Automation builders who move small round parts, such as can lids and thin discs, need a compact gripper for the end of a light transfer arm. It must take a disc by its rim, keep it centred in any attitude and release it cleanly. We want a three-jaw angular air gripper in the 2 inch size, supplied with fingers for these discs.

We are a specialist maker and sell through dealers. They must be able to replace worn parts, and users must be able to fit fingers of their own. The user also sets how far the jaws close, from outside and without dismantling anything. This is a premium tool: service life and repair matter more than the lowest price. It works indoors on dry, filtered air.

| Need | Target or limit |
|---|---|
| Volume | 400 a year |
| Disc | 56 to 60 mm across, rim up to 2.5 mm thick |
| Payload | 1 kg |
| Grip at 6.9 bar | At least 30 N per finger on any of these discs |
| Repeatability of disc centre | Within 0.1 mm |
| Jaw swing | 5° each, in 0.2 s |
| Air | 3 to 6.9 bar, two 4 mm tubes from a four-way valve |
| Body | 50.8 mm nominal diameter |
| Height with fingers | 95 mm at most |
| Sweep, with fittings but without tubes | Inside a 100 mm circle |
| Mass with fingers | 500 g at most |
| Arm flange | 25 mm spigot under 2 mm high; two M4 screws 44.45 mm apart, at 90° and 270° from jaw 1; 4 mm dowel at 20 mm radius and 30° |
| Finger seat on each jaw | 9.5 mm wide, 6.35 mm thick, 19.05 mm long; M4 threads 4.75 and 14.27 mm from the tip; inner face 15.88 mm from the axis when closed |

---

**What the disc asks of the fingers**

The 1 kg payload weighs 10 N. I don't want friction alone to carry it, so each finger gets a groove with a ledge below the rim and a lip above it. The grooves close on a 55.1 mm circle and open to 64 mm. Fully open, the lips pass 61 mm, so a 60 mm disc comes out. The groove is 3.2 mm high, which leaves room for a 2.5 mm rim on a tilted finger.

The middle of the groove lies 51.4 mm ahead of the jaw's pivot. A grip of 30 N there needs 1.5 N m at each jaw. The hardest case is the 60 mm disc, where the jaws stand 2.8° open.

**Putting the cylinder between the jaws**

The cylinder could stand behind the jaws, with room for a larger bore. With the same jaws and linkage, its chamber and floor would add about 17 mm to an 82 mm gripper, which breaks the 95 mm limit. I put it between the jaws, with its rod pointing rearward to the jaws' tails.

The finger seats then limit the bore. The jaws' inner faces stand 14.3 mm from the axis at the root and the slot floors 13.2 mm. A 22.2 mm bore leaves 2.1 mm of wall behind each slot, or 1.6 mm at the wider relief near the front. At 6.9 bar that wall sees about 0.69 × 9.6² / (2 × 1.6²) = 12 MPa.

Closing uses the rod side of the piston: 0.69 × π/4 × (22.2² − 7.985²) = 233 N. Opening has the full bore and 267 N.

**Turning 78 N per jaw into a useful grip**

A third of the closing force is 78 N. A plain bell crank with an 8.8 mm arm would give 78 × 8.8 / 51.4 = 13 N at the finger, which is too little. A sliding wedge could reach the target, but it has sliding line contacts and needs hooked tracks to pull the jaws open again.

I choose three toggle links, 9 mm between pins, from a head on the rod to tail pins 14 mm behind the pivots. A 3.0 mm piston stroke swings each jaw 5°. The links stand 32.4° short of dead centre when open and 11.5° when closed. Grip therefore rises from 44 N on a 60 mm disc to 78 N on a 56 mm disc and 104 N fully closed (78 / tan 11.5° × 14 / 51.4). The price is that the largest disc gets the weakest grip.

**Setting the close without locking the toggle**

An M5 screw through the front cover stops the piston and is set with a hex key. If it is backed out too far, the cover's boss stops the piston while the links are still 7.8° short of dead centre, so air can still reopen the jaws.

A polyurethane ring grips the thread crests and keeps the setting. It doesn't fill the thread's root, so the screw comes pre-coated with a soft sealant.

**When one jaw touches first**

One link can then take the piston's thrust alone and push the head aside. Allowing for drag in the guides, the side load is about 550 N closed and 650 N with the stop backed out. A rod in a short bush alone would tilt, so a PTFE band on the piston forms a second guide, 14.9 mm from the middle of the bronze bush when closed. With the 112 N that this link also puts on the head along the axis, the bush takes 550 × 22.6/14.9 + 112 × 9.4/14.9 = 905 N on 8 × 5.4 mm, or 21 MPa.

The rod has 0.015 mm of play on diameter and the band 0.03 mm. Through the head's overhang and tilt and the 51.4 / 14 lever, this moves a disc to either side of centre by about 0.06 mm closed and 0.08 mm at 60 mm.

**Materials where things rub**

- The jaws and links are hardened O1 tool steel and turn in grease on hardened 3/16 inch dowels. A link eye carries 390 N / (4.77 × 3.7) = 22 MPa in an even grip, and about 37 MPa in the worst uneven one.
- The head is tempered 42CrMo4. Its pins are pressed in and don't turn, so it needs no further hardening.
- The piston and rod are 303 stainless, the fingers C45.
- The body, cap and cover are anodised 7075 aluminium, which keeps the mass down. The jaws have 0.035 mm of side play in their slots after hard anodising.

**Machining for 400 a year**

Casting or forging tools would be spread over too few pieces, and the bores and slots would still need machining. The body, cap and cover are turned from bar, then milled. This asks for round outlines and features at three equal indexes. The jaws are tapped soft, then hardened and ground. The links are cut from ground flat stock, which gives their 4 mm thickness directly.

**Air, seals and fittings**

Both M5 ports lie in one line, 40° from jaw 1. The front one opens into the bore's relief. The rear one runs below the bore and rises through its floor. The stroke displaces about 1.15 cm³. At 7.9 bar absolute in 0.2 s this is 2.7 litres of free air a minute, a small flow for 2 mm airways.

Nitrile O-rings seal piston, rod and cover. The relief is wider than the free piston ring, so the ring passes the front airway untouched during assembly. Swivel elbows take the 4 mm tubes and can be turned to suit the arm. There are no cables.

**Assembly and repair from the rear**

The rod seal and bush go in from the rear, then the piston from the front. The head is screwed to the rod while a pin spanner holds the piston's crown. Each jaw slides in from the rear and gets its pivot dowel, then its link and two pins. The cover, stop screw, cap, elbows, label and fingers follow.

All six link pins lie behind the body. With the cap off, a dealer can press them out and change a link with the jaws in place. The cap's bay walls stop a loose pin from leaving its fork. The rod seal is shut in by the pressed bush, and a way to pull that bush has still to be worked out.

**Check against the brief**

- Volume: the processes suit 400 a year. Cost: not costed.
- Discs: met for 57.5 to 60 mm, open below. Release leaves only about 0.5 mm a side at 60 mm, so the arm must be well aligned. Discs under 57.5 mm pass between the fully open ledges, so something outside must set their height until the jaws close. The buyer hasn't yet said whether the host can; if not, the ledges must reach 1.5 mm further inward.
- Payload: met at rest, held by the lips and ledges. At 3 bar the weakest grip is 19 N before friction and about 12 N after it, against 10 N if one finger carries all the weight. Fast arm moves are to be tested.
- Grip: not yet certain. The worst value is 44 N, or about 40 N after 20 N of seal friction at the piston. Friction in the greased pins, at a coefficient of 0.15, leaves about 31 N. This must be measured before release; below 30 N, the jaws' tails and the piston's stroke must be longer.
- Repeatability: not shown, and to be tested. Guide play of about 0.08 mm to either side can set two grips 0.16 mm apart. Unless the buyer means 0.1 mm to either side, rod and band need closer fits.
- Swing: met, 5.0° between the stops. Time: 0.2 s is to be set with the host's throttles and tested.
- Air: met for pressure and tubes; the elbows take 4 mm tube and 10 bar.
- Body: met, 50.8 mm; the label stands 0.3 mm proud.
- Height: met, 82 mm.
- Sweep: met. The elbows reach 43 mm from the axis and the open fingers 37 mm.
- Mass: estimated at 400 g, to be weighed.
- Flange and finger seats: met. The flange's M4 threads leave only 1.2 mm of wall to the cap's rim.
- Adjustment from outside: met. A stop screw that has been removed, or leaks after many settings, must be coated again or replaced.

There is no spring or brake, so with the two tubes alone the grip is lost with the air, and a 1 kg payload can fall on someone. I therefore plan to supply a pilot-operated check valve with a hand vent in the box, with push-in ends for the 4 mm tube. Neither the valve nor its tee is in the model yet, so the hazard remains. The valve goes in the closing tube, on the arm close behind the flange, and keeps the air in. A tee, also in the box, brings its pilot air from the opening tube, so the host's four-way valve still needs only two tubes. The valve must open with 3 bar at its pilot. The manual must have it fitted before any disc is lifted, and have the trapped air let out by hand before any change of fingers or repair. If the air has failed and the jaws still hold a disc, it must be propped up first, because venting drops it. How long it holds is to be tested, and a leak between valve and piston still loses the grip, so nobody may stand under a held disc. The jaw slots are open to dirt. This keeps the gripper short and simple but may cost service life, so it isn't settled. Wear life is still to be tested, with dust in the slots; if they wear early, they need covers.

design.py (build123d, millimetres) builds the pieces and their assembly, and ends with product, the parts list, where each made piece names the folder of its shop programs. Its other words: bodies: what moves as one, the first standing still; joins: how the copies of a body hold; joints: a tree, each at 0 in the pose drawn; after: joints that move first; holds_by: the pair that keeps a setting, or hand, or load; flexible: thin and springy; stops: copies that meet at the end of a range; loops: pins that close a linkage; order: each copy with the way it comes from, and how far; show: about six seconds of the product at work; stands: false if it is held, hung or bolted down; mounted: what a wall, door or bench holds; comes_out: pulls right out; part_of: the larger machine; yearly: how many are made in a year; spec: the ratings, loads, sizes and flows of such a product; drives: what moves each axis; tools: tool points with their payload.

FILE: design.py
"""Three-jaw angular air gripper, 2 inch size, with metric threads.

The cylinder lies between the jaws. Its rod points rearward and spreads the jaws' tails through three toggle links.
Heights count from the mounting face; angles about the axis count from jaw 1, which points along +x.
"""
from math import acos, asin, cos, degrees, hypot, pi, radians, sin, tan

from build123d import *


# Threads: diameter, pitch (ISO 261 coarse)
M3, M4, M5 = (3, 0.5), (4, 0.7), (5, 0.8)
DRILL_POINT = 140
EDGE = 0.3  # edge breaks and lead-ins

# Housing
HOUSING_D = 50.8
CAP_H = 15.9
FRONT_Z = 44.45
JAW_ANGLES = (0, 120, 240)
SCREW_ANGLES = tuple(a + 60 for a in JAW_ANGLES)
SLOT_W = 9.565  # hard anodising takes 0.025 of it, and leaves the jaw 0.035 of play
SLOT_FLOOR_R, SLOT_LEAD = 13.2, 0.4  # the lead-in is at the rear mouth
RECESS_D, RECESS_DEPTH = 38.9, 2.0
RECESS_Z = FRONT_Z - RECESS_DEPTH
REGISTER_D, REGISTER_DEPTH = 32.0, 2.3  # centres the cap and clears the linkage

# Jaw, about its pivot
TIP_Z, JAW_REACH = 65.07, 38.1
PIVOT_R, PIVOT_Z = 18.26, TIP_Z - JAW_REACH
JAW_W, JAW_T = 9.505, 9.52
SEAT_R, SEAT_T, SEAT_L = 15.88, 6.35, 19.05  # closed inner seat from the axis; thickness and length over the seats
SEAT_IN = SEAT_R - PIVOT_R
SEAT_OUT = SEAT_IN + SEAT_T
JAW_IN = SEAT_IN - (JAW_T - SEAT_T) / 2
JAW_OUT = JAW_IN + JAW_T
SHOULDER = JAW_REACH - SEAT_L
TIP_CHAMFER, SHOULDER_FILLET = 0.4, 0.3
RUN_OUT = 2.5  # the chamfers along the inner seat end so far before its shoulder, which their cutter must clear
FINGER_HOLES = (4.75, 14.27)  # from the tip
HEEL = 10.3
NOSE_R, HEEL_FILLET = -JAW_IN, 2.1
FORK_W, FORK_CLEAR, FORK_SLOPE, FORK_FILLET, FORK_LEAD = 4.25, 4.15, 25, 0.5, 0.6
JAW_SWING, JAW_POSE = 5.0, 1.5

# Dowels, ASME B18.8.2 standard series
PIN_D, PIN_DRILL = 4.767, 4.5  # 3/16 inch, for pivots and links, and the drill before reaming or grinding
PIVOT_L = 22.22  # 7/8 inch: slips through one wall and the jaw, and is pressed into the other wall up to a shoulder
PIN_L = 9.52  # 3/8 inch: pressed flush with both cheeks of its fork
PIVOT_SPOT_D = 6.0
PIVOT_SPOT_Y, KNOCK_OUT_D = 12.7, 4.3
PIVOT_SEAT_Y = PIVOT_L / 2 - EDGE + (PIN_D - KNOCK_OUT_D) / 2  # the shoulder, on which the dowel's chamfer stops
DOWEL_D, DOWEL_L, DOWEL_DRILL = 3.18, 7.94, 3.0  # 1/8 x 5/16 inch, for the cap
PRESS, PRESS_STEEL, SLIP, RUN = -0.025, -0.015, 0.01, 0.02  # a hole less its dowel: tight in aluminium, tight in steel, pushed in, running

# Toggle linkage. All its pins lie behind the body, so that links go in and come out with the jaws in place.
# Closed, a link stands 11.5 degrees short of dead centre and carries 390 N: 22 MPa in its greased eyes.
TAIL_L, LINK_L, HEAD_PIN_R = 14.0, 9.0, 9.44
LINK_W, LINK_T = 7.8, 4.0
HEAD_ARM_R, HEAD_ARM_W, HEAD_FILLET, HEAD_CORNER = 13.3, PIN_L, 3.2, 0.4
HEAD_BELOW, HEAD_ABOVE, HEAD_SEAT = 3.9, 3.9, 1.0  # its faces and the rod's seat, from the pins
HEAD_BEVEL = 2.0  # clears the jaws' tails
HEAD_FORK_R, HEAD_HOLE_D = HEAD_PIN_R - FORK_CLEAR, 4.3
HEAD_SCREW_L, HEAD_SINK_D, HEAD_SINK_DEPTH = 10, 8.0, 2.3


def tail_pin(opening):
    """Radius and height of a jaw's tail pin."""
    return PIVOT_R - TAIL_L * sin(radians(opening)), PIVOT_Z - TAIL_L * cos(radians(opening))


def link_angle(opening):
    """Degrees by which a link falls short of dead centre."""
    return degrees(acos((tail_pin(opening)[0] - HEAD_PIN_R) / LINK_L))


def head_z(opening):
    """Height of the head's pins."""
    return tail_pin(opening)[1] - LINK_L * sin(radians(link_angle(opening)))


# Cylinder; the piston stands on its rod's end. Lead-ins for seals are given across and along.
BAR = 6.9
BORE_D, BORE_END_Z, BORE_LEAD = 22.2, 35.8, (0.5, 1.4)  # polished after anodising
RELIEF_D, RELIEF_LEAD = BORE_D + 2 * BORE_LEAD[0], (0.35, 0.85)  # wider than the free piston seal, which passes the front airway untouched
GUIDE_D, BUSH_D, BUSH_L, BUSH_GRIP, BUSH_BOSS_D = 8.0, 12.0, 6.0, 0.03, 16.0  # ISO 4379 bush, sized with a ball after pressing
ROD_D, ROD_LEAD, ROD_HOLE_D = 7.985, (0.45, 1.3), 8.3
PISTON_D, PISTON_L, PISTON_LAND = 21.9, 23.7, 0.85  # its lands stand clear of the bore
HUB_D, HUB_H = 14.0, 0.3  # lets the air in under the piston
ROD_THREAD, ROD_DRILL = 8.5, 10.5
SPANNER_D, SPANNER_R, SPANNER_DEPTH = 2.5, 6.5, 2.5
PISTON_RING, PISTON_GROOVE_D, PISTON_GROOVE_W = (18.5, 2), 18.7, 2.65
BAND_D, BAND_T, BAND_W, BAND_GAP, BAND_GROOVE_W = 22.17, 1.5, 2.4, 1.0, 2.5
ROD_RING, ROD_GROOVE_D, ROD_GROOVE_W = (7.5, 1.5), 10.5, 2.0  # the bush closes this groove
BAND_GROOVE_D = BAND_D - 2 * BAND_T
PISTON_T = 3 * PISTON_LAND + PISTON_GROOVE_W + BAND_GROOVE_W
PISTON_GROOVE_Z = PISTON_L - PISTON_T + PISTON_LAND + PISTON_GROOVE_W / 2
BAND_Z = PISTON_L - PISTON_LAND - BAND_GROOVE_W / 2
ROD_GROOVE_Z = CAP_H + BUSH_L + ROD_GROOVE_W / 2
HUB_Z = PISTON_L - PISTON_T - HUB_H
BORE_FLOOR_Z = round(head_z(JAW_SWING) + HEAD_SEAT + HUB_Z, 2)
CROWN_CLOSED_Z = head_z(0) + HEAD_SEAT + PISTON_L

# Ports: M5 x 0.8, with a spot face that takes a fitting of 8 across flats and its gasket
PORT_ANGLE = 40
FRONT_PORT_Z, REAR_PORT_Z = 38.5, 20.3
PORT_FACE_D, PORT_FACE_R = 9.5, 25.0
PORT_THREAD, PORT_DRILL = 4.5, 5.8
AIRWAY_D, RISER_D, RISER_R = 2.0, 2.5, 8.7
AIRWAY_ENDS = ((FRONT_PORT_Z, RELIEF_D / 2 - 0.5), (REAR_PORT_Z, RISER_R - 0.5))  # height, and the radius that it reaches

# Cover, standing on its joint face
COVER_D, COVER_FLAT_R, COVER_T = 37.5, 12.8, 2.6
COVER_SCREW_R, COVER_SINK_D, COVER_HOLE_D = 15.1, 7.9, 3.4
SUNK_HEAD_D = 6.72  # ISO 10642 M3
COVER_SCREW_L, COVER_THREAD, COVER_DRILL = 8, 7.0, 8.5
SPIGOT_D, SPIGOT_H = 23.1, 3.0
COVER_RING, GLAND_D, GLAND_W = (21, 1), 21.65, 1.35
GLAND_Z = -RELIEF_LEAD[1] - GLAND_W / 2
BOSS_D, BOSS_H = 12.0, 6.0  # keeps the links short of dead centre if the stop screw is backed out
STOP_SEAL_D = 8.0
STOP_SEAL_T, STOP_SEAL_GRIP, STOP_SCREW_L = 3.0, 0.2, 10
BEAD_D, BEAD_H = 9.0, 1.0  # the seal's bead lies in an undercut, so that the air can't lift it
STOP_TURNS = 3  # inward from fully closed; a whole thread still lies in the seal

MOUNT_PITCH, MOUNT_THREAD = 44.45, 12.7
CENTRING_D, CENTRING_DEPTH = 25.0, 2.0
MOUNT_DOWEL_D, MOUNT_DOWEL_DRILL, MOUNT_DOWEL_DEPTH, MOUNT_DOWEL_R, MOUNT_DOWEL_ANGLE = 4.0, 3.8, 6.0, 20.0, 30
PILOT_D, PILOT_H = 31.94, 1.8  # anodising leaves it 0.02 of play
WELL_D, WELL_Z = 20.0, 3.8
BAY_R, BAY_W, BAY_CORNER = 23.7, 12.0, 3.2  # room for head, links and tails; the walls keep the link pins in
CAP_SCREW_R, CAP_SCREW_L, CAP_THREAD, CAP_DRILL = 20.0, 20, 10.0, 12.0
M4_CLEAR_D, M4_BORE_D, M4_BORE_DEPTH = 4.5, 7.8, 4.4
DOWEL_ANGLE, DOWEL_R, DOWEL_SLIP_D = 200, 21.0, 3.2  # the dowel only clocks the cap, the pilot centres it
DOWEL_DEPTHS = {"body": DOWEL_L / 2, "cap": DOWEL_L / 2 + 0.5}

# Finger, about the outer edge of the jaw's tip. The three grooves clamp a disc of 56 to 60 mm.
FINGER_W, FINGER_IN, FINGER_OUT = 12.4, -1.75, 9.35
FINGER_FOOT, FINGER_TOP, FINGER_CHAMFER = -18.7, 16.9, 1.5
STEP_Z, LEDGE_X, LEDGE_Z, GROOVE_X, LIP_X, LIP_Z = 3.4, 2.2, 11.7, 5.3, 3.75, 14.9
CHANNEL_W, TONGUE_W = 9.55, 3.1
FINGER_SCREW_L = 10

GASKET_D, GASKET_T = 7.2, 0.5
STEM_AF, STEM_HEX_H, STEM_THREAD, STEM_D, STEM_H, STEM_BORE = 7.0, 3.0, 3.8, 4.4, 7.0, 2.5
ELBOW_H, ELBOW_NECK_D, ELBOW_SOCKET_D = 10.3, 6.2, 7.0
ELBOW_STEPS = ((4.6, 8.5), (8.4, 9.0))  # from the corner, diameter
ELBOW_L, TUBE_D, SLEEVE_D = 13.4, 4.0, 5.6
BARB_D, BARB_L = 6.4, 1.5  # keeps the release button in
COLLAR_D, COLLAR_T = 8.2, 0.5
COLLAR_GRIP = 0.06
BUTTON_D, BUTTON_T, BUTTON_END = 9.1, 1.3, 16.2
DIMPLE_D, DIMPLE_DEPTH, DIMPLE_AT = 2.0, 0.3, 10.8
ELBOWS = ((FRONT_PORT_Z, -72), (REAR_PORT_Z, 154))  # port height, swivel from pointing rearward

# Label: a foil plate stuck on the cap, left blank
LABEL_ANGLE, LABEL_ARC, LABEL_Z, LABEL_H, LABEL_T, LABEL_CORNER = 300, 75, 1.2, 12.7, 0.3, 1.5

UP = (Align.CENTER, Align.CENTER, Align.MIN)


def polar(r, angle):
    return r * cos(radians(angle)), r * sin(radians(angle))


def facing(angle, r, z):
    """A plane at radius r and height z that looks outward; its x points rearward."""
    return Plane(origin=(*polar(r, angle), z), x_dir=(0, 0, -1), z_dir=(*polar(1, angle), 0))


def point(d):
    """Length of a drill's point."""
    return d / 2 / tan(radians(DRILL_POINT / 2))


def core(thread):
    """Tap drill."""
    return thread[0] - thread[1]


def half_section(points):
    """The half section through (radius, z) points, to be revolved about z."""
    with BuildSketch(Plane.XZ) as section:
        with BuildLine():
            Polyline(*points, close=True)
        make_face()
    return section.sketch


def drilling(*steps, mouth=EDGE):
    """The room of a blind hole below z = 0: steps of (diameter, depth), a chamfered mouth and the drill's point."""
    points, top = [(0, 0)] + [(steps[0][0] / 2 + mouth, 0)] * (mouth > 0), mouth
    for d, depth in steps:
        points += [(d / 2, -top), (d / 2, -depth)]
        top = depth
    with BuildPart() as room:
        revolve(half_section(points + [(0, -top - point(steps[-1][0]))]), Axis.Z)
    return room.part


def tapping(thread, thread_depth, drill_depth, mouth=EDGE):
    return drilling((thread[0], thread_depth), (core(thread), drill_depth), mouth=mouth)


def reaming(d, drill, depth):
    return drilling((d, depth), (drill, depth + 0.6))


def through(d, length, mouths=(EDGE, EDGE)):
    """The room of a through hole from z = 0 down, chamfered at its upper and lower mouth."""
    upper, lower = mouths
    points = [(0, 0), (d / 2 + upper, 0), (d / 2, -upper), (d / 2, lower - length), (d / 2 + lower, -length), (0, -length)]
    with BuildPart() as room:
        revolve(half_section(list(dict.fromkeys(points))), Axis.Z)
    return room.part


def vee(width, length):
    """The room that a 90 degree cutter leaves below z = 0: so wide at the top, from the origin along +x."""
    with BuildPart() as room:
        with BuildSketch(Plane.YZ):
            Polygon((-width / 2, 0), (0, -width / 2), (width / 2, 0), align=None)
        extrude(amount=length)
    return room.part


def pivot_bore():
    """The room of a pivot bore along z: the dowel comes from +z and stops on the shoulder round the knock-out hole."""
    r, face, slip, tight, knock = HOUSING_D / 2, PIVOT_SPOT_D / 2, (PIN_D + SLIP) / 2, (PIN_D + PRESS) / 2, KNOCK_OUT_D / 2
    with BuildPart() as room:
        revolve(half_section([
            (0, r), (face, r), (face, PIVOT_SPOT_Y), (slip + EDGE, PIVOT_SPOT_Y), (slip, PIVOT_SPOT_Y - EDGE), (slip, 0), (tight, 0),
            (tight, -PIVOT_SEAT_Y), (knock, -PIVOT_SEAT_Y), (knock, -PIVOT_SPOT_Y), (face, -PIVOT_SPOT_Y), (face, -r), (0, -r)]), Axis.Z)
    return room.part


def make_body():
    r, bore, relief, hole, seat = HOUSING_D / 2, BORE_D / 2, RELIEF_D / 2, ROD_HOLE_D / 2, BUSH_D / 2
    register_z, groove = CAP_H + REGISTER_DEPTH, (ROD_GROOVE_Z + ROD_GROOVE_W / 2, ROD_GROOVE_Z - ROD_GROOVE_W / 2)
    with BuildPart() as body:
        revolve(half_section([
            (r - EDGE, CAP_H), (r, CAP_H + EDGE), (r, FRONT_Z - EDGE), (r - EDGE, FRONT_Z), (RECESS_D / 2, FRONT_Z), (RECESS_D / 2, RECESS_Z),
            (relief + RELIEF_LEAD[0], RECESS_Z), (relief, RECESS_Z - RELIEF_LEAD[1]), (relief, BORE_END_Z + BORE_LEAD[1]), (bore, BORE_END_Z), (bore, BORE_FLOOR_Z),
            (hole + EDGE, BORE_FLOOR_Z), (hole, BORE_FLOOR_Z - EDGE), (hole, groove[0]), (ROD_GROOVE_D / 2, groove[0]), (ROD_GROOVE_D / 2, groove[1]),
            (seat, groove[1]), (seat, CAP_H + EDGE), (seat + EDGE, CAP_H), (BUSH_BOSS_D / 2, CAP_H), (BUSH_BOSS_D / 2, register_z),
            (REGISTER_D / 2, register_z), (REGISTER_D / 2, CAP_H + EDGE), (REGISTER_D / 2 + EDGE, CAP_H)]), Axis.Z)
        # jaw slots with their lead-ins, and pivot bores
        for angle in JAW_ANGLES:
            with Locations(facing(angle, SLOT_FLOOR_R, PIVOT_Z)):
                Box(2 * FRONT_Z, SLOT_W, r, align=UP, mode=Mode.SUBTRACT)
            with Locations(Rot(0, 0, angle) * Pos(SLOT_FLOOR_R, 0, CAP_H) * Rot(180, 0, 0)):
                add(vee(SLOT_W + 2 * SLOT_LEAD, r), mode=Mode.SUBTRACT)
            with Locations(Rot(0, 0, angle) * Pos(PIVOT_R, 0, PIVOT_Z) * Rot(-90, 0, 0)):
                add(pivot_bore(), mode=Mode.SUBTRACT)
        # threads for the cover and the cap, and the cap's dowel
        with Locations(*[(*polar(COVER_SCREW_R, a), RECESS_Z) for a in SCREW_ANGLES]):
            add(tapping(M3, COVER_THREAD, COVER_DRILL), mode=Mode.SUBTRACT)
        with Locations(*[Pos(*polar(CAP_SCREW_R, a), CAP_H) * Rot(180, 0, 0) for a in SCREW_ANGLES]):
            add(tapping(M4, CAP_THREAD, CAP_DRILL), mode=Mode.SUBTRACT)
        with Locations(Pos(*polar(DOWEL_R, DOWEL_ANGLE), CAP_H) * Rot(180, 0, 0)):
            add(reaming(DOWEL_D + PRESS, DOWEL_DRILL, DOWEL_DEPTHS["body"]), mode=Mode.SUBTRACT)
        # ports: the front one opens into the relief, the rear one meets a riser from the bore's floor
        for z, end in AIRWAY_ENDS:
            with Locations(facing(PORT_ANGLE, PORT_FACE_R, z)):
                Cylinder(PORT_FACE_D / 2, 1, align=UP, mode=Mode.SUBTRACT)
                add(tapping(M5, PORT_THREAD, PORT_DRILL, mouth=0), mode=Mode.SUBTRACT)
                add(drilling((AIRWAY_D, PORT_FACE_R - end), mouth=0), mode=Mode.SUBTRACT)
        with Locations((*polar(RISER_R, PORT_ANGLE), BORE_FLOOR_Z)):
            add(drilling((RISER_D, BORE_FLOOR_Z - REAR_PORT_Z), mouth=0), mode=Mode.SUBTRACT)
    return body.part


def make_rear_cap():
    r, pilot, centring, top = HOUSING_D / 2, PILOT_D / 2, CENTRING_D / 2, CAP_H + PILOT_H
    with BuildPart() as cap:
        revolve(half_section([
            (0, CENTRING_DEPTH), (centring, CENTRING_DEPTH), (centring, EDGE), (centring + EDGE, 0),
            (r - EDGE, 0), (r, EDGE), (r, CAP_H - EDGE), (r - EDGE, CAP_H), (pilot, CAP_H),
            (pilot, top - EDGE), (pilot - EDGE, top), (WELL_D / 2, top), (WELL_D / 2, WELL_Z), (0, WELL_Z)]), Axis.Z)
        with BuildSketch(Plane.XY.offset(WELL_Z)):
            with PolarLocations(BAY_R / 2, len(JAW_ANGLES)):
                RectangleRounded(BAY_R, BAY_W, BAY_CORNER)
        extrude(amount=top, mode=Mode.SUBTRACT)
        with Locations(*[Pos(*polar(CAP_SCREW_R, a)) * Rot(180, 0, 0) for a in SCREW_ANGLES]):
            CounterBoreHole(M4_CLEAR_D / 2, M4_BORE_D / 2, M4_BORE_DEPTH)
        with Locations(*[Pos(0, side * MOUNT_PITCH / 2) * Rot(180, 0, 0) for side in (1, -1)]):
            add(tapping(M4, MOUNT_THREAD, top), mode=Mode.SUBTRACT)
        with Locations(Pos(*polar(MOUNT_DOWEL_R, MOUNT_DOWEL_ANGLE)) * Rot(180, 0, 0)):
            add(reaming(MOUNT_DOWEL_D, MOUNT_DOWEL_DRILL, MOUNT_DOWEL_DEPTH), mode=Mode.SUBTRACT)
        with Locations((*polar(DOWEL_R, DOWEL_ANGLE), CAP_H)):
            add(reaming(DOWEL_SLIP_D, DOWEL_DRILL, DOWEL_DEPTHS["cap"]), mode=Mode.SUBTRACT)
    return cap.part


def groove_profile(rim_d, floor_d, z, width):
    """The corners of an outside groove about height z, from its rear flank to its front one."""
    return [(rim_d / 2, z - width / 2), (floor_d / 2, z - width / 2), (floor_d / 2, z + width / 2), (rim_d / 2, z + width / 2)]


def make_cover():
    spigot, boss, stop, seat = SPIGOT_D / 2, BOSS_D / 2, M5[0] / 2, COVER_T - STOP_SEAL_T
    with BuildPart() as cover:
        revolve(half_section([
            (stop, -BOSS_H), (boss - EDGE, -BOSS_H), (boss, EDGE - BOSS_H), (boss, -SPIGOT_H),
            (spigot - EDGE, -SPIGOT_H), (spigot, EDGE - SPIGOT_H), *groove_profile(SPIGOT_D, GLAND_D, GLAND_Z, GLAND_W),
            (spigot, 0), (COVER_D / 2, 0), (COVER_D / 2, COVER_T),
            (STOP_SEAL_D / 2, COVER_T), (STOP_SEAL_D / 2, seat + BEAD_H), (BEAD_D / 2, seat + BEAD_H), (BEAD_D / 2, seat), (stop, seat)]), Axis.Z)
        with Locations(*[facing(a, COVER_FLAT_R, 0) for a in JAW_ANGLES]):
            Box(COVER_D, COVER_D, COVER_D, align=UP, mode=Mode.SUBTRACT)
        with Locations(*[(*polar(COVER_SCREW_R, a), COVER_T) for a in SCREW_ANGLES]):
            CounterSinkHole(COVER_HOLE_D / 2, COVER_SINK_D / 2, counter_sink_angle=90)
    return cover.part


def make_stop_seal():
    """A polyurethane ring that grips the crests of the stop screw's thread and keeps the setting; the screw's sealant fills the root."""
    outside, inside = (STOP_SEAL_D + STOP_SEAL_GRIP) / 2, core(M5) / 2
    with BuildPart() as seal:
        revolve(half_section([(inside, 0), (STOP_SEAL_D / 2, 0), (BEAD_D / 2, (BEAD_D - STOP_SEAL_D) / 2), (BEAD_D / 2, BEAD_H),
                              (outside, BEAD_H), (outside, STOP_SEAL_T), (inside, STOP_SEAL_T)]), Axis.Z)
    return seal.part


def make_piston():
    r, rod, under = PISTON_D / 2, ROD_D / 2, PISTON_L - PISTON_T
    with BuildPart() as piston:
        revolve(half_section([
            (0, 0), (rod - ROD_LEAD[0], 0), (rod, ROD_LEAD[1]), (rod, HUB_Z), (HUB_D / 2, HUB_Z), (HUB_D / 2, under), (r - EDGE, under), (r, under + EDGE),
            *groove_profile(PISTON_D, PISTON_GROOVE_D, PISTON_GROOVE_Z, PISTON_GROOVE_W), *groove_profile(PISTON_D, BAND_GROOVE_D, BAND_Z, BAND_GROOVE_W),
            (r, PISTON_L - EDGE), (r - EDGE, PISTON_L), (0, PISTON_L)]), Axis.Z)
        with Locations(Rot(180, 0, 0)):
            add(tapping(M4, ROD_THREAD, ROD_DRILL), mode=Mode.SUBTRACT)
        # a pin spanner holds it here while the head screw is tightened
        with Locations((SPANNER_R, 0, PISTON_L), (-SPANNER_R, 0, PISTON_L)):
            add(drilling((SPANNER_D, SPANNER_DEPTH), mouth=0), mode=Mode.SUBTRACT)
    return piston.part


def head_outline():
    with BuildSketch() as star:
        with PolarLocations(HEAD_ARM_R / 2, len(JAW_ANGLES)):
            Rectangle(HEAD_ARM_R, HEAD_ARM_W)
        fillet(star.vertices().filter_by(lambda v: hypot(v.X, v.Y) < HEAD_PIN_R), HEAD_FILLET)
        chamfer(star.vertices().filter_by(lambda v: hypot(v.X, v.Y) > HEAD_ARM_R), HEAD_CORNER)
    return star.sketch


def make_link_head():
    with BuildPart() as head:
        extrude(Pos(0, 0, -HEAD_BELOW) * head_outline(), HEAD_BELOW + HEAD_ABOVE)
        with Locations((0, 0, HEAD_ABOVE)):
            add(through(GUIDE_D, HEAD_ABOVE - HEAD_SEAT, (EDGE, 0)), mode=Mode.SUBTRACT)
        with Locations(Pos(0, 0, -HEAD_BELOW) * Rot(180, 0, 0)):
            CounterBoreHole(HEAD_HOLE_D / 2, HEAD_SINK_D / 2, HEAD_SINK_DEPTH)
        # on each arm: the bevel, the fork with its lead-in from the rear, and the pin hole
        for arm, angle in zip(ARMS, JAW_ANGLES):
            with Locations(arm * Pos(HEAD_ARM_R, -HEAD_ARM_W / 2, HEAD_ABOVE) * Rot(0, 0, 90)):
                add(vee(2 * HEAD_BEVEL, HEAD_ARM_W), mode=Mode.SUBTRACT)
            with Locations(facing(angle, HEAD_FORK_R, 0)):
                Box(2 * HEAD_ARM_R, FORK_W, HEAD_ARM_R, align=UP, mode=Mode.SUBTRACT)
            with Locations(arm * Pos(HEAD_FORK_R + 2 * EDGE, 0, -HEAD_BELOW) * Rot(180, 0, 0)):
                add(vee(FORK_W + 2 * EDGE, HEAD_ARM_R), mode=Mode.SUBTRACT)
            with Locations(arm * Pos(HEAD_PIN_R, HEAD_ARM_W / 2) * Rot(-90, 0, 0)):
                add(through(PIN_D + PRESS_STEEL, HEAD_ARM_W, (EDGE, 0)), mode=Mode.SUBTRACT)
    return head.part


def link_outline():
    with BuildSketch() as outline:
        with Locations((LINK_L / 2, 0)):
            SlotCenterToCenter(LINK_L, LINK_W)
    return outline.sketch


def make_toggle_link():
    with BuildPart() as link:
        extrude(link_outline(), LINK_T / 2, both=True)
        # tumbling rounds the edges, which leads it into the forks
        fillet(link.edges().filter_by(Plane.XY), EDGE)
        with Locations((0, 0, LINK_T / 2), (LINK_L, 0, LINK_T / 2)):
            add(through(PIN_D + RUN, LINK_T, (EDGE, 0)), mode=Mode.SUBTRACT)
    return link.part


def jaw_outline():
    """The jaw from its side, before the seats are cut: x outward, y forward."""
    with BuildSketch() as side:
        Polygon((JAW_OUT, -TAIL_L), (JAW_OUT, JAW_REACH), (JAW_IN, JAW_REACH), (JAW_IN, -TAIL_L), align=None)
        with Locations((0, -TAIL_L)):
            Circle(NOSE_R)
        with Locations((NOSE_R, -HEEL)):
            RectangleRounded(JAW_T, TAIL_L, HEEL_FILLET, align=(Align.MIN, Align.MAX), mode=Mode.SUBTRACT)
    return side.sketch


def make_jaw():
    fork = Pos(0, 0, -TAIL_L) * Rot(0, FORK_SLOPE, 0)
    with BuildPart() as jaw:
        extrude(Plane.XZ * jaw_outline(), JAW_W / 2, both=True)
        # finger seats inside and outside, each ending in a narrow shoulder at the jaw's root
        with BuildSketch(Plane.XZ):
            with Locations((SEAT_IN - JAW_T / 2, SHOULDER), (SEAT_OUT + JAW_T / 2, SHOULDER)):
                RectangleRounded(JAW_T, JAW_REACH, SHOULDER_FILLET, align=(Align.CENTER, Align.MIN))
        extrude(amount=JAW_W, both=True, mode=Mode.SUBTRACT)
        chamfer(jaw.edges().group_by(Axis.Z)[-1], TIP_CHAMFER)
        # the long inner edges are chamfered like the tip
        with Locations(*[Pos(x, y, z) * Rot(0, -90, 0) for x, z in ((JAW_IN, -TAIL_L - NOSE_R), (SEAT_IN, SHOULDER + RUN_OUT)) for y in (JAW_W / 2, -JAW_W / 2)]):
            add(vee(2 * TIP_CHAMFER, TIP_Z), mode=Mode.SUBTRACT)
        with Locations(*[facing(0, SEAT_OUT, JAW_REACH - drop) for drop in FINGER_HOLES]):
            add(through(M4[0], SEAT_T), mode=Mode.SUBTRACT)
        # fork for the link, open inward and rearward, with a lead-in at the end of the tail
        with BuildSketch(Plane(fork * Pos(0, 0, FORK_CLEAR) * Plane.YZ.location)):
            RectangleRounded(FORK_W, TAIL_L, FORK_FILLET, align=(Align.CENTER, Align.MAX))
        extrude(amount=TAIL_L, both=True, mode=Mode.SUBTRACT)
        with Locations(fork * Pos(-NOSE_R, 0, -NOSE_R) * Rot(180, 0, 0)):
            add(vee(FORK_W + 2 * FORK_LEAD, 2 * NOSE_R), mode=Mode.SUBTRACT)
        for z, d in ((0, PIN_D + RUN), (-TAIL_L, PIN_D + PRESS_STEEL)):
            with Locations(Pos(0, JAW_W / 2, z) * Rot(-90, 0, 0)):
                add(through(d, JAW_W), mode=Mode.SUBTRACT)
    return jaw.part


def make_finger():
    with BuildPart() as finger:
        with BuildSketch(Plane.XZ):
            Polygon((FINGER_IN, FINGER_FOOT), (FINGER_OUT, FINGER_FOOT), (FINGER_OUT, FINGER_TOP - FINGER_CHAMFER),
                    (FINGER_OUT - FINGER_CHAMFER, FINGER_TOP), (LIP_X, FINGER_TOP), (LIP_X, LIP_Z), (GROOVE_X, LIP_Z), (GROOVE_X, LEDGE_Z),
                    (LEDGE_X, LEDGE_Z), (LEDGE_X, STEP_Z), (FINGER_IN, STEP_Z), align=None)
        extrude(amount=FINGER_W / 2, both=True)
        # channel over the jaw; it runs out on both sides of a tongue that rests on the jaw's tip
        with BuildSketch(Plane.YZ):
            Rectangle(CHANNEL_W, -2 * FINGER_FOOT)
            Rectangle(TONGUE_W, -FINGER_FOOT, align=(Align.CENTER, Align.MIN), mode=Mode.SUBTRACT)
        extrude(amount=FINGER_IN, mode=Mode.SUBTRACT)
        with Locations(*[facing(0, FINGER_OUT, -drop) for drop in FINGER_HOLES]):
            CounterBoreHole(M4_CLEAR_D / 2, M4_BORE_D / 2, M4_BORE_DEPTH)
    return finger.part


def make_label():
    with BuildPart() as label:
        with BuildSketch(Plane.XZ):
            with Locations((HOUSING_D / 2, 0)):
                Rectangle(LABEL_T, LABEL_H, align=Align.MIN)
        revolve(axis=Axis.Z, revolution_arc=LABEL_ARC)
        fillet(label.edges().filter_by(lambda e: e.length < 2 * LABEL_T), LABEL_CORNER)
    return label.part


# Bought parts

def shank(thread, length, top=0.0):
    r, tip = thread[0] / 2, 0.6 * thread[1]
    return [(r, top), (r, tip - length), (r - tip, -length), (0, -length)]


def socket_screw(points, key, depth):
    """A screw from its half section, which starts in the middle of its top, and its hexagon socket."""
    with BuildPart() as screw:
        revolve(half_section(points), Axis.Z)
        with BuildSketch(Plane.XY.offset(points[0][1])):
            RegularPolygon(key / 2, 6, major_radius=False)
        extrude(amount=-depth, mode=Mode.SUBTRACT)
    return screw.part


def make_cap_screw(length=CAP_SCREW_L):
    return socket_screw([(0, 4), (3.15, 4), (3.5, 3.6), (3.5, 0), *shank(M4, length)], 3, 2.2)


def make_finger_screw():
    return make_cap_screw(FINGER_SCREW_L)


def make_cover_screw():
    return socket_screw([(0, 0), (SUNK_HEAD_D / 2, 0), *shank(M3, COVER_SCREW_L, (M3[0] - SUNK_HEAD_D) / 2)], 2, 1.3)


def make_head_screw():
    return socket_screw([(0, 2.2), (1.55, 2.2), (3.45, 0.9), (3.8, 0.35), (3.8, 0), *shank(M4, HEAD_SCREW_L)], 2.5, 1.3)


def make_stop_screw():
    return socket_screw([(0, 0), (2.1, 0), *shank(M5, STOP_SCREW_L, -0.4)], 2.5, 3)


def make_dowel(d, length):
    with BuildPart() as dowel:
        Cylinder(d / 2, length, align=UP)
        chamfer(dowel.edges().filter_by(GeomType.CIRCLE), EDGE)
    return dowel.part


def make_rod_bush():
    with BuildPart() as bush:
        Cylinder((BUSH_D + BUSH_GRIP) / 2, BUSH_L, align=UP)
        Hole(GUIDE_D / 2)
        chamfer(bush.edges().filter_by(GeomType.CIRCLE), EDGE)
    return bush.part


def make_wear_band():
    """Guide strip, cut to length on the slant and wrapped into the piston's groove."""
    with BuildPart() as band:
        Cylinder(BAND_D / 2, BAND_W)
        Hole(BAND_GROOVE_D / 2)
        with Locations(Rot(0, 0, SCREW_ANGLES[0]) * Pos(BAND_D / 2, 0) * Rot(45, 0, 0)):
            Box(4 * BAND_T, BAND_GAP, 3 * BAND_W, mode=Mode.SUBTRACT)
    return band.part


def make_o_ring(size):
    with BuildPart() as ring:
        Torus((size[0] + size[1]) / 2, size[1] / 2)
    return ring.part


def make_port_gasket():
    with BuildPart() as gasket:
        Cylinder(GASKET_D / 2, GASKET_T, align=UP)
        Hole(M5[0] / 2)
    return gasket.part


def make_elbow_stem():
    with BuildPart() as stem:
        revolve(half_section([(0, STEM_H), (STEM_D / 2, STEM_H), (STEM_D / 2, 0), *shank(M5, STEM_THREAD)]), Axis.Z)
        with BuildSketch():
            RegularPolygon(STEM_AF / 2, 6, major_radius=False)
        extrude(amount=STEM_HEX_H)
        Hole(STEM_BORE / 2)
    return stem.part


def make_elbow_body():
    (first, slim), (second, wide) = ELBOW_STEPS
    neck, socket, corner = ELBOW_NECK_D / 2, ELBOW_SOCKET_D / 2, Plane.YZ.shift_origin((0, 0, ELBOW_H))
    with BuildPart() as leg:
        revolve(half_section([(0, 0), (neck - 0.05, 0), (neck - 0.05, first), (slim / 2 - EDGE, first), (slim / 2, first + EDGE), (slim / 2, second),
                              (wide / 2, second + EDGE), (wide / 2, ELBOW_L), (0, ELBOW_L)]), Axis.Z)
    with BuildPart() as elbow:
        revolve(half_section([(0, STEM_HEX_H), (socket, STEM_HEX_H), (socket, STEM_H - 1), (neck, STEM_H - 0.5), (neck, ELBOW_H + neck), (0, ELBOW_H + neck)]), Axis.Z)
        fillet(elbow.edges().sort_by(Axis.Z)[-1], neck - 0.2)
        with Locations(corner):
            add(leg.part)
        with Locations(corner.offset(ELBOW_L)):
            add(drilling((BARB_D, ELBOW_L - second), (TUBE_D, ELBOW_L - neck), (STEM_BORE - 0.1, ELBOW_L), mouth=0), mode=Mode.SUBTRACT)
        with Locations(Pos(0, 0, STEM_HEX_H) * Rot(180, 0, 0)):
            add(drilling((STEM_D, STEM_H - STEM_HEX_H), (STEM_BORE, ELBOW_H + 1 - STEM_HEX_H), mouth=0), mode=Mode.SUBTRACT)
        with Locations(*[Pos(x, 0, ELBOW_H) * Rot(side, 0, 0) * Pos(0, 0, r - DIMPLE_DEPTH) for x, r in ((DIMPLE_AT, wide / 2), (0, neck)) for side in (90, -90)]):
            Cylinder(DIMPLE_D / 2, 1, align=UP, mode=Mode.SUBTRACT)
    return elbow.part


def make_elbow_collar():
    """The steel sleeve that is pressed into the elbow's mouth, in which the release button slides."""
    foot, top, tight = ELBOW_STEPS[1][0] + BARB_L, ELBOW_L + COLLAR_T, (BARB_D + COLLAR_GRIP) / 2
    with BuildPart() as collar:
        revolve(half_section([(SLEEVE_D / 2, foot), (tight, foot), (tight, ELBOW_L), (COLLAR_D / 2, ELBOW_L), (COLLAR_D / 2, top), (SLEEVE_D / 2, top)]), Axis.Z)
    return collar.part


def make_release_button():
    r, under, foot = BUTTON_D / 2, BUTTON_END - BUTTON_T, ELBOW_STEPS[1][0]
    with BuildPart() as button:
        revolve(half_section([(TUBE_D / 2, foot), (SLEEVE_D / 2, foot), (BARB_D / 2, foot + BARB_L), (SLEEVE_D / 2, foot + BARB_L), (SLEEVE_D / 2, under),
                              (r, under), (r, BUTTON_END - EDGE), (r - EDGE, BUTTON_END), (TUBE_D / 2 + EDGE, BUTTON_END), (TUBE_D / 2, BUTTON_END - EDGE)]), Axis.Z)
    return button.part


# Places, with the jaws JAW_POSE open
HEAD_Z = head_z(JAW_POSE)
ROD_END_Z = HEAD_Z + HEAD_SEAT
TAIL_R, TAIL_Z = tail_pin(JAW_POSE)
COVER_TOP_Z = RECESS_Z + COVER_T
ARMS = [Rot(0, 0, a) for a in JAW_ANGLES]
JAWS = [arm * Pos(PIVOT_R, 0, PIVOT_Z) * Rot(0, JAW_POSE, 0) for arm in ARMS]
FINGERS = [jaw * Pos(SEAT_OUT, 0, JAW_REACH) for jaw in JAWS]
PORTS = [facing(PORT_ANGLE, PORT_FACE_R, z).location * Rot(0, 0, swivel) for z, swivel in ELBOWS]
STEMS = [port * Pos(0, 0, GASKET_T) for port in PORTS]
SOCKETS = [stem * Pos(0, 0, ELBOW_H) * Rot(0, 90, 0) for stem in STEMS]


def across(r, z, length):
    """The places of three dowels that lie tangentially."""
    return [arm * Pos(r, length / 2, z) * Rot(90, 0, 0) for arm in ARMS]

if __name__ == "__main__":
    jaw, finger, link, pin, pivot = make_jaw(), make_finger(), make_toggle_link(), make_dowel(PIN_D, PIN_L), make_dowel(PIN_D, PIVOT_L)
    cap_screw, cover_screw, finger_screw = make_cap_screw(), make_cover_screw(), make_finger_screw()
    gasket, stem, elbow, collar, button = make_port_gasket(), make_elbow_stem(), make_elbow_body(), make_elbow_collar(), make_release_button()
    assembly = Compound(children=[
        make_body(),  # Body-1
        make_rear_cap(),  # Rear cap-1
        Pos(0, 0, RECESS_Z) * make_cover(),  # Cover-1
        Pos(0, 0, COVER_TOP_Z - STOP_SEAL_T) * make_stop_seal(),  # Stop seal-1
        Pos(0, 0, CROWN_CLOSED_Z + STOP_SCREW_L) * make_stop_screw(),  # Stop screw-1
        Pos(0, 0, ROD_END_Z) * make_piston(),  # Piston-1
        Pos(0, 0, HEAD_Z) * make_link_head(),  # Link head-1
        Pos(0, 0, HEAD_Z - HEAD_BELOW + HEAD_SINK_DEPTH) * Rot(180, 0, 0) * make_head_screw(),  # Head screw-1
        Pos(0, 0, ROD_END_Z + PISTON_GROOVE_Z) * make_o_ring(PISTON_RING),  # Piston seal-1
        Pos(0, 0, ROD_GROOVE_Z) * make_o_ring(ROD_RING),  # Rod seal-1
        Pos(0, 0, RECESS_Z + GLAND_Z) * make_o_ring(COVER_RING),  # Cover seal-1
        Pos(0, 0, CAP_H) * make_rod_bush(),  # Rod bush-1
        Pos(0, 0, ROD_END_Z + BAND_Z) * make_wear_band(),  # Wear band-1
        *[arm * Pos(HEAD_PIN_R, 0, HEAD_Z) * Rot(0, -link_angle(JAW_POSE), 0) * Rot(-90, 0, 0) * link for arm in ARMS],  # Toggle link
        *[place * pin for place in across(HEAD_PIN_R, HEAD_Z, PIN_L) + across(TAIL_R, TAIL_Z, PIN_L)],  # Link pin
        *[place * pivot for place in across(PIVOT_R, PIVOT_Z, PIVOT_L)],  # Pivot pin
        *[place * jaw for place in JAWS],  # Jaw
        *[place * finger for place in FINGERS],  # Finger
        *[place * facing(0, FINGER_OUT - M4_BORE_DEPTH, -drop).location * finger_screw for place in FINGERS for drop in FINGER_HOLES],  # Finger screw
        *[Pos(*polar(COVER_SCREW_R, a), COVER_TOP_Z - (COVER_SINK_D - SUNK_HEAD_D) / 2) * cover_screw for a in SCREW_ANGLES],  # Cover screw
        *[Pos(*polar(CAP_SCREW_R, a), M4_BORE_DEPTH) * Rot(180, 0, 0) * cap_screw for a in SCREW_ANGLES],  # Cap screw
        Pos(*polar(DOWEL_R, DOWEL_ANGLE), CAP_H + DOWEL_DEPTHS["body"] - DOWEL_L) * make_dowel(DOWEL_D, DOWEL_L),  # Cap dowel-1
        *[place * gasket for place in PORTS],  # Port gasket
        *[place * stem for place in STEMS],  # Elbow stem
        *[place * elbow for place in STEMS],  # Elbow body
        *[place * collar for place in SOCKETS],  # Elbow collar
        *[place * button for place in SOCKETS],  # Release button
        Rot(0, 0, LABEL_ANGLE - LABEL_ARC / 2) * Pos(0, 0, LABEL_Z) * make_label(),  # Label-1
    ])


def spot(place, x=0.0, y=0.0, z=0.0):
    return list((place * Pos(x, y, z)).position)


THREE = (1, 2, 3)
OUTWARD = {k: [*polar(1, a), 0] for k, a in zip(THREE, JAW_ANGLES)}
TANGENT = {k: [*polar(1, a + 90), 0] for k, a in zip(THREE, JAW_ANGLES)}
PORT_WAY = [*polar(1, PORT_ANGLE), 0]
FORWARD, REARWARD = [0, 0, 1], [0, 0, -1]
OPEN, CLOSED = head_z(JAW_SWING) - HEAD_Z, head_z(0) - HEAD_Z  # the piston's travel from where it is drawn
STOP_OUT = round((COVER_TOP_Z + 0.5 - CROWN_CLOSED_Z) / M5[1] * 360)  # degrees until the stop screw is out
OPENING_N = round(BAR / 10 * pi / 4 * BORE_D ** 2)
STROKE_S = 0.2
CLOSING_N = round(BAR / 10 * pi / 4 * (BORE_D ** 2 - ROD_D ** 2))
GRIP_Z = (LEDGE_Z + LIP_Z) / 2
JAW_NMM = round(CLOSING_N / 3 / tan(radians(link_angle(JAW_POSE))) * TAIL_L)
LEAST_ANGLE = asin((tail_pin(0)[1] - head_z(0) - (RECESS_Z - BOSS_H - CROWN_CLOSED_Z)) / LINK_L)  # of the links, with the stop screw backed out
GRIP_N = round(CLOSING_N / 3 / tan(LEAST_ANGLE) * TAIL_L / (JAW_REACH + GRIP_Z))
GUIDE_FRICTION = 0.22  # the drag of bush and band together, for each newton of side load on the head
SIDE_N = round(CLOSING_N / (tan(radians(link_angle(0))) + GUIDE_FRICTION))
ELBOW = "push-in swivel elbow M5 x 4 mm tube, 10 bar"
ALLOY, ANODISED = "aluminium 7075-T6", "#2b3034 anodised aluminium"

# Air: two tubes from the host's four-way valve, 3 to 6.9 bar. The front port opens the jaws, the rear port closes them.
# Throttles on the host's exhausts set the stroke's time. There are no electrics and no spring: the grip is lost with the air.
product = {
    "name": "Three-jaw angular air gripper",
    "yearly": 400,
    "part_of": "transfer arm",
    "stands": False,
    "mounted": ["Rear cap-1"],
    "pieces": {
        "Body": {"folder": "body", "material": ALLOY, "finish": ANODISED},
        "Rear cap": {"folder": "rear_cap", "material": ALLOY, "finish": ANODISED},
        "Cover": {"folder": "cover", "material": ALLOY, "finish": ANODISED},
        "Piston": {"folder": "piston", "material": "stainless steel 303", "finish": "stainless steel"},
        "Link head": {"folder": "link_head", "material": "alloy steel 42CrMo4", "finish": "steel"},
        "Toggle link": {"folder": "toggle_link", "material": "tool steel O1", "finish": "steel"},
        "Jaw": {"folder": "jaw", "material": "tool steel O1", "finish": "steel"},
        "Finger": {"folder": "finger", "material": "steel C45", "finish": "#4f4e48 blackened steel"},
        "Stop seal": {"folder": "stop_seal", "material": "TPU", "finish": "#8f8f74 plastic"},
        "Label": {"folder": "label", "material": "aluminium 1050-H14", "finish": "#96322b paint"},
        "Pivot pin": {"bought": "hardened and ground dowel pin 3/16 x 7/8 inch", "material": "hardened shaft steel", "finish": "steel"},
        "Link pin": {"bought": "hardened and ground dowel pin 3/16 x 3/8 inch", "material": "hardened shaft steel", "finish": "steel"},
        "Cap dowel": {"bought": "hardened and ground dowel pin 1/8 x 5/16 inch", "material": "hardened shaft steel", "finish": "steel"},
        "Rod bush": {"bought": f"solid bronze bush ISO 4379, {GUIDE_D:g} x {BUSH_D:g} x {BUSH_L:g}", "material": "phosphor bronze", "finish": "bronze"},
        "Wear band": {"bought": f"carbon-filled PTFE guide strip {BAND_W} x {BAND_T}", "material": "PTFE", "finish": "dark grey plastic", "flexible": True},
        # The stop screw's thread runs through the front chamber's wall. A sealant fills it, and stays soft so that the screw can be set again
        "Stop screw": {"bought": f"ISO4026 M5x{STOP_SCREW_L} pre-coated all round with non-hardening PTFE thread sealant, 10 bar", "finish": "blackened steel"},
        "Head screw": {"bought": f"ISO7380 M4x{HEAD_SCREW_L}", "finish": "blackened steel"},
        "Finger screw": {"bought": f"ISO4762 M4x{FINGER_SCREW_L}", "finish": "blackened steel"},
        "Cap screw": {"bought": f"ISO4762 M4x{CAP_SCREW_L}", "finish": "blackened steel"},
        "Cover screw": {"bought": f"ISO10642 M3x{COVER_SCREW_L}", "finish": "blackened steel"},
        "Piston seal": {"bought": "ORING {}x{}".format(*PISTON_RING), "material": "rubber NBR", "finish": "black rubber"},
        "Rod seal": {"bought": "ORING {}x{}".format(*ROD_RING), "material": "rubber NBR", "finish": "black rubber"},
        "Cover seal": {"bought": "ORING {}x{}".format(*COVER_RING), "material": "rubber NBR", "finish": "black rubber"},
        "Port gasket": {"bought": "M5 fitting gasket, nylon", "material": "PA6", "finish": "black plastic"},
        "Elbow stem": {"bought": ELBOW, "material": "brass C360", "finish": "nickel", "grams": 1.6,
                       "threads": [{"male": True, "d": M5[0], "pitch": M5[1], "from": [0, 0, 0], "to": [0, 0, -STEM_THREAD]}]},
        "Elbow body": {"bought": ELBOW, "material": "PBT-GF30", "finish": "#e2e0c8 plastic", "grams": 1.2},
        "Elbow collar": {"bought": ELBOW, "material": "stainless steel 304", "finish": "#4a4642 stainless steel", "grams": 0.3},
        "Release button": {"bought": ELBOW, "material": "acetal (POM)", "finish": "#f2541b plastic", "grams": 0.2},
    },
    "bodies": {
        "housing": ["Body-1", "Rear cap-1", "Cover-1"],
        "piston": ["Piston-1", "Piston seal-1", "Wear band-1", "Link head-1", "Head screw-1", *[f"Link pin-{k}" for k in THREE]],
        **{f"link {k}": [f"Toggle link-{k}"] for k in THREE},
        **{f"jaw {k}": [f"Jaw-{k}", f"Finger-{k}", f"Finger screw-{2 * k - 1}", f"Finger screw-{2 * k}", f"Link pin-{k + 3}"] for k in THREE},
        "stop screw": ["Stop screw-1"],
    },
    "joins": [
        *[[f"Pivot pin-{k}", "Body-1", "press"] for k in THREE],
        *[[f"Link pin-{k}", "Link head-1", "press"] for k in THREE],
        *[[f"Link pin-{k + 3}", f"Jaw-{k}", "press"] for k in THREE],
        ["Cap dowel-1", "Body-1", "press"],
        ["Rod bush-1", "Body-1", "press"],
        *[[f"Elbow collar-{k}", f"Elbow body-{k}", "press"] for k in (1, 2)],
        ["Stop seal-1", "Cover-1", "snap"],
        ["Label-1", "Rear cap-1", "glue"],
    ],
    "joints": [
        {"name": "piston", "type": "slide", "on": "housing", "moves": "piston", "at": [0, 0, ROD_GROOVE_Z], "axis": FORWARD, "range": [OPEN, CLOSED]},
        *[{"name": f"jaw {k}", "type": "hinge", "on": "housing", "moves": f"jaw {k}", "at": spot(JAWS[k - 1]), "axis": TANGENT[k],
           "range": [-JAW_POSE, JAW_SWING - JAW_POSE]} for k in THREE],
        *[{"name": f"link {k}", "type": "hinge", "on": "piston", "moves": f"link {k}", "at": spot(ARMS[k - 1], HEAD_PIN_R, 0, HEAD_Z), "axis": TANGENT[k],
           "range": [link_angle(JAW_POSE) - link_angle(JAW_SWING), link_angle(JAW_POSE) - link_angle(0)]} for k in THREE],
        {"name": "closing stop", "type": "screw", "on": "housing", "moves": "stop screw", "at": [0, 0, RECESS_Z], "axis": FORWARD, "pitch": M5[1],
         "range": [-360 * STOP_TURNS, STOP_OUT], "after": {"piston": OPEN}, "comes_out": True, "holds_by": ["Stop seal-1", "Stop screw-1"]},
    ],
    "loops": [{"between": [f"link {k}", f"jaw {k}"], "at": spot(ARMS[k - 1], TAIL_R, 0, TAIL_Z), "axis": TANGENT[k]} for k in THREE],
    "stops": [{"joint": "piston", "at": CLOSED, "between": ["Piston-1", "Stop screw-1"]},
              {"joint": "piston", "at": OPEN, "between": ["Piston-1", "Body-1"]}],
    # Rated is the closing force and peak the opening force, both at full pressure and before some 20 N of seal friction
    "drives": [{"joint": "piston", "by": ["Body-1", "Piston-1"], "rated": CLOSING_N, "peak": OPENING_N, "speed": round((CLOSED - OPEN) / STROKE_S), "brake": False}],
    "tools": [{"on": "Finger-1", "at": spot(FINGERS[0], GROOVE_X, 0, GRIP_Z), "payload_kg": 1}],
    # The linkage goes in piece by piece. A pivot dowel is pushed until it has found the jaw's bore, and only then pressed;
    # a small C-frame press, backed by the fork's far cheek, drives each link pin flush.
    # Lithium grease, NLGI 2, goes on the bore, rod, seals, band, slots, pivots and link eyes as they go in, and fills a third of the cap's bays
    "order": [
        {"put": ["Body-1"]},
        {"put": ["Rod seal-1"], "from": REARWARD, "travel": 12},
        {"put": ["Rod bush-1"], "from": REARWARD, "travel": 12},
        {"group": "piston", "steps": [
            {"put": ["Piston-1"]},
            {"put": ["Piston seal-1"], "from": REARWARD, "travel": 22},
            {"put": ["Wear band-1"], "from": FORWARD, "travel": 6}]},
        {"put": ["@piston"], "from": FORWARD, "travel": 38},
        {"put": ["Link head-1"], "from": REARWARD, "travel": 10},
        {"put": ["Head screw-1"], "from": REARWARD, "travel": 20},
        *[step for k in THREE for step in (
            {"put": [f"Jaw-{k}"], "from": REARWARD, "travel": 60},
            {"put": [f"Pivot pin-{k}"], "from": TANGENT[k], "travel": 40},
            {"put": [f"Toggle link-{k}"], "from": REARWARD, "travel": 15},
            {"put": [f"Link pin-{k}"], "from": TANGENT[k], "travel": 30},
            {"put": [f"Link pin-{k + 3}"], "from": TANGENT[k], "travel": 30})],
        {"group": "cover", "steps": [
            {"put": ["Cover-1"]},
            {"put": ["Cover seal-1"], "from": REARWARD, "travel": 8},
            {"put": ["Stop seal-1"], "from": FORWARD, "travel": 5}]},
        {"put": ["@cover"], "from": FORWARD, "travel": 32},
        {"put": [f"Cover screw-{k}" for k in THREE], "from": FORWARD, "travel": 32},
        {"put": ["Stop screw-1"], "from": FORWARD, "travel": 32},
        {"put": ["Cap dowel-1"], "from": REARWARD, "travel": 20},
        {"put": ["Rear cap-1"], "from": REARWARD, "travel": 20},
        {"put": [f"Cap screw-{k}" for k in THREE], "from": REARWARD, "travel": 28},
        *[step for k in (1, 2) for step in (
            {"put": [f"Port gasket-{k}"], "from": PORT_WAY, "travel": 20},
            {"put": [f"Elbow stem-{k}", f"Elbow body-{k}", f"Elbow collar-{k}", f"Release button-{k}"], "from": PORT_WAY, "travel": 25})],
        {"put": ["Label-1"], "from": [*polar(1, LABEL_ANGLE), 0], "travel": 12},
        *[step for k in THREE for step in (
            {"put": [f"Finger-{k}"], "from": OUTWARD[k], "travel": 15},
            {"put": [f"Finger screw-{2 * k - 1}", f"Finger screw-{2 * k}"], "from": list(JAWS[k - 1].x_axis.direction), "travel": 20})],
    ],
    "show": [{"move": {"piston": end}, "seconds": seconds} for end, seconds in
             ((OPEN, 1.0), (CLOSED, 1.2), (CLOSED, 0.6), (OPEN, 0.8), (CLOSED, 0.8), (OPEN, 0.8), (0, 0.8))],
    "spec": {
        "grams": 400,  # an estimate: 300 for the bare gripper, the rest for fingers, screws and elbows
        "mates": [["Rear cap-1", "M4"], ["Body-1", "M5"], ["Jaw-1", "M4"]],
        "work": [{"drive": "piston", "by": "fluid", "out": "jaw 1", "travel": JAW_SWING, "newtons": JAW_NMM, "rated": CLOSING_N}],
        "loads": [{"in": "Body-1", "bar": BAR},
                  {"on": "Link head-1", "newtons": SIDE_N, "way": [-1, 0, 0], "at": [HEAD_PIN_R, 0, HEAD_Z]},
                  *[{"on": f"Finger-{k}", "newtons": GRIP_N, "way": OUTWARD[k], "at": spot(FINGERS[k - 1], GROOVE_X, 0, GRIP_Z)} for k in THREE]],
        "flows": [{"of": "air", "bar": BAR, "in": spot(stem_place, ELBOW_STEPS[0][0], 0, ELBOW_H), "out": [*polar(RISER_R, PORT_ANGLE + 180), z], "bore": AIRWAY_D}
                  for stem_place, z in zip(STEMS, (FRONT_PORT_Z, BORE_FLOOR_Z + 1))],
    },
}
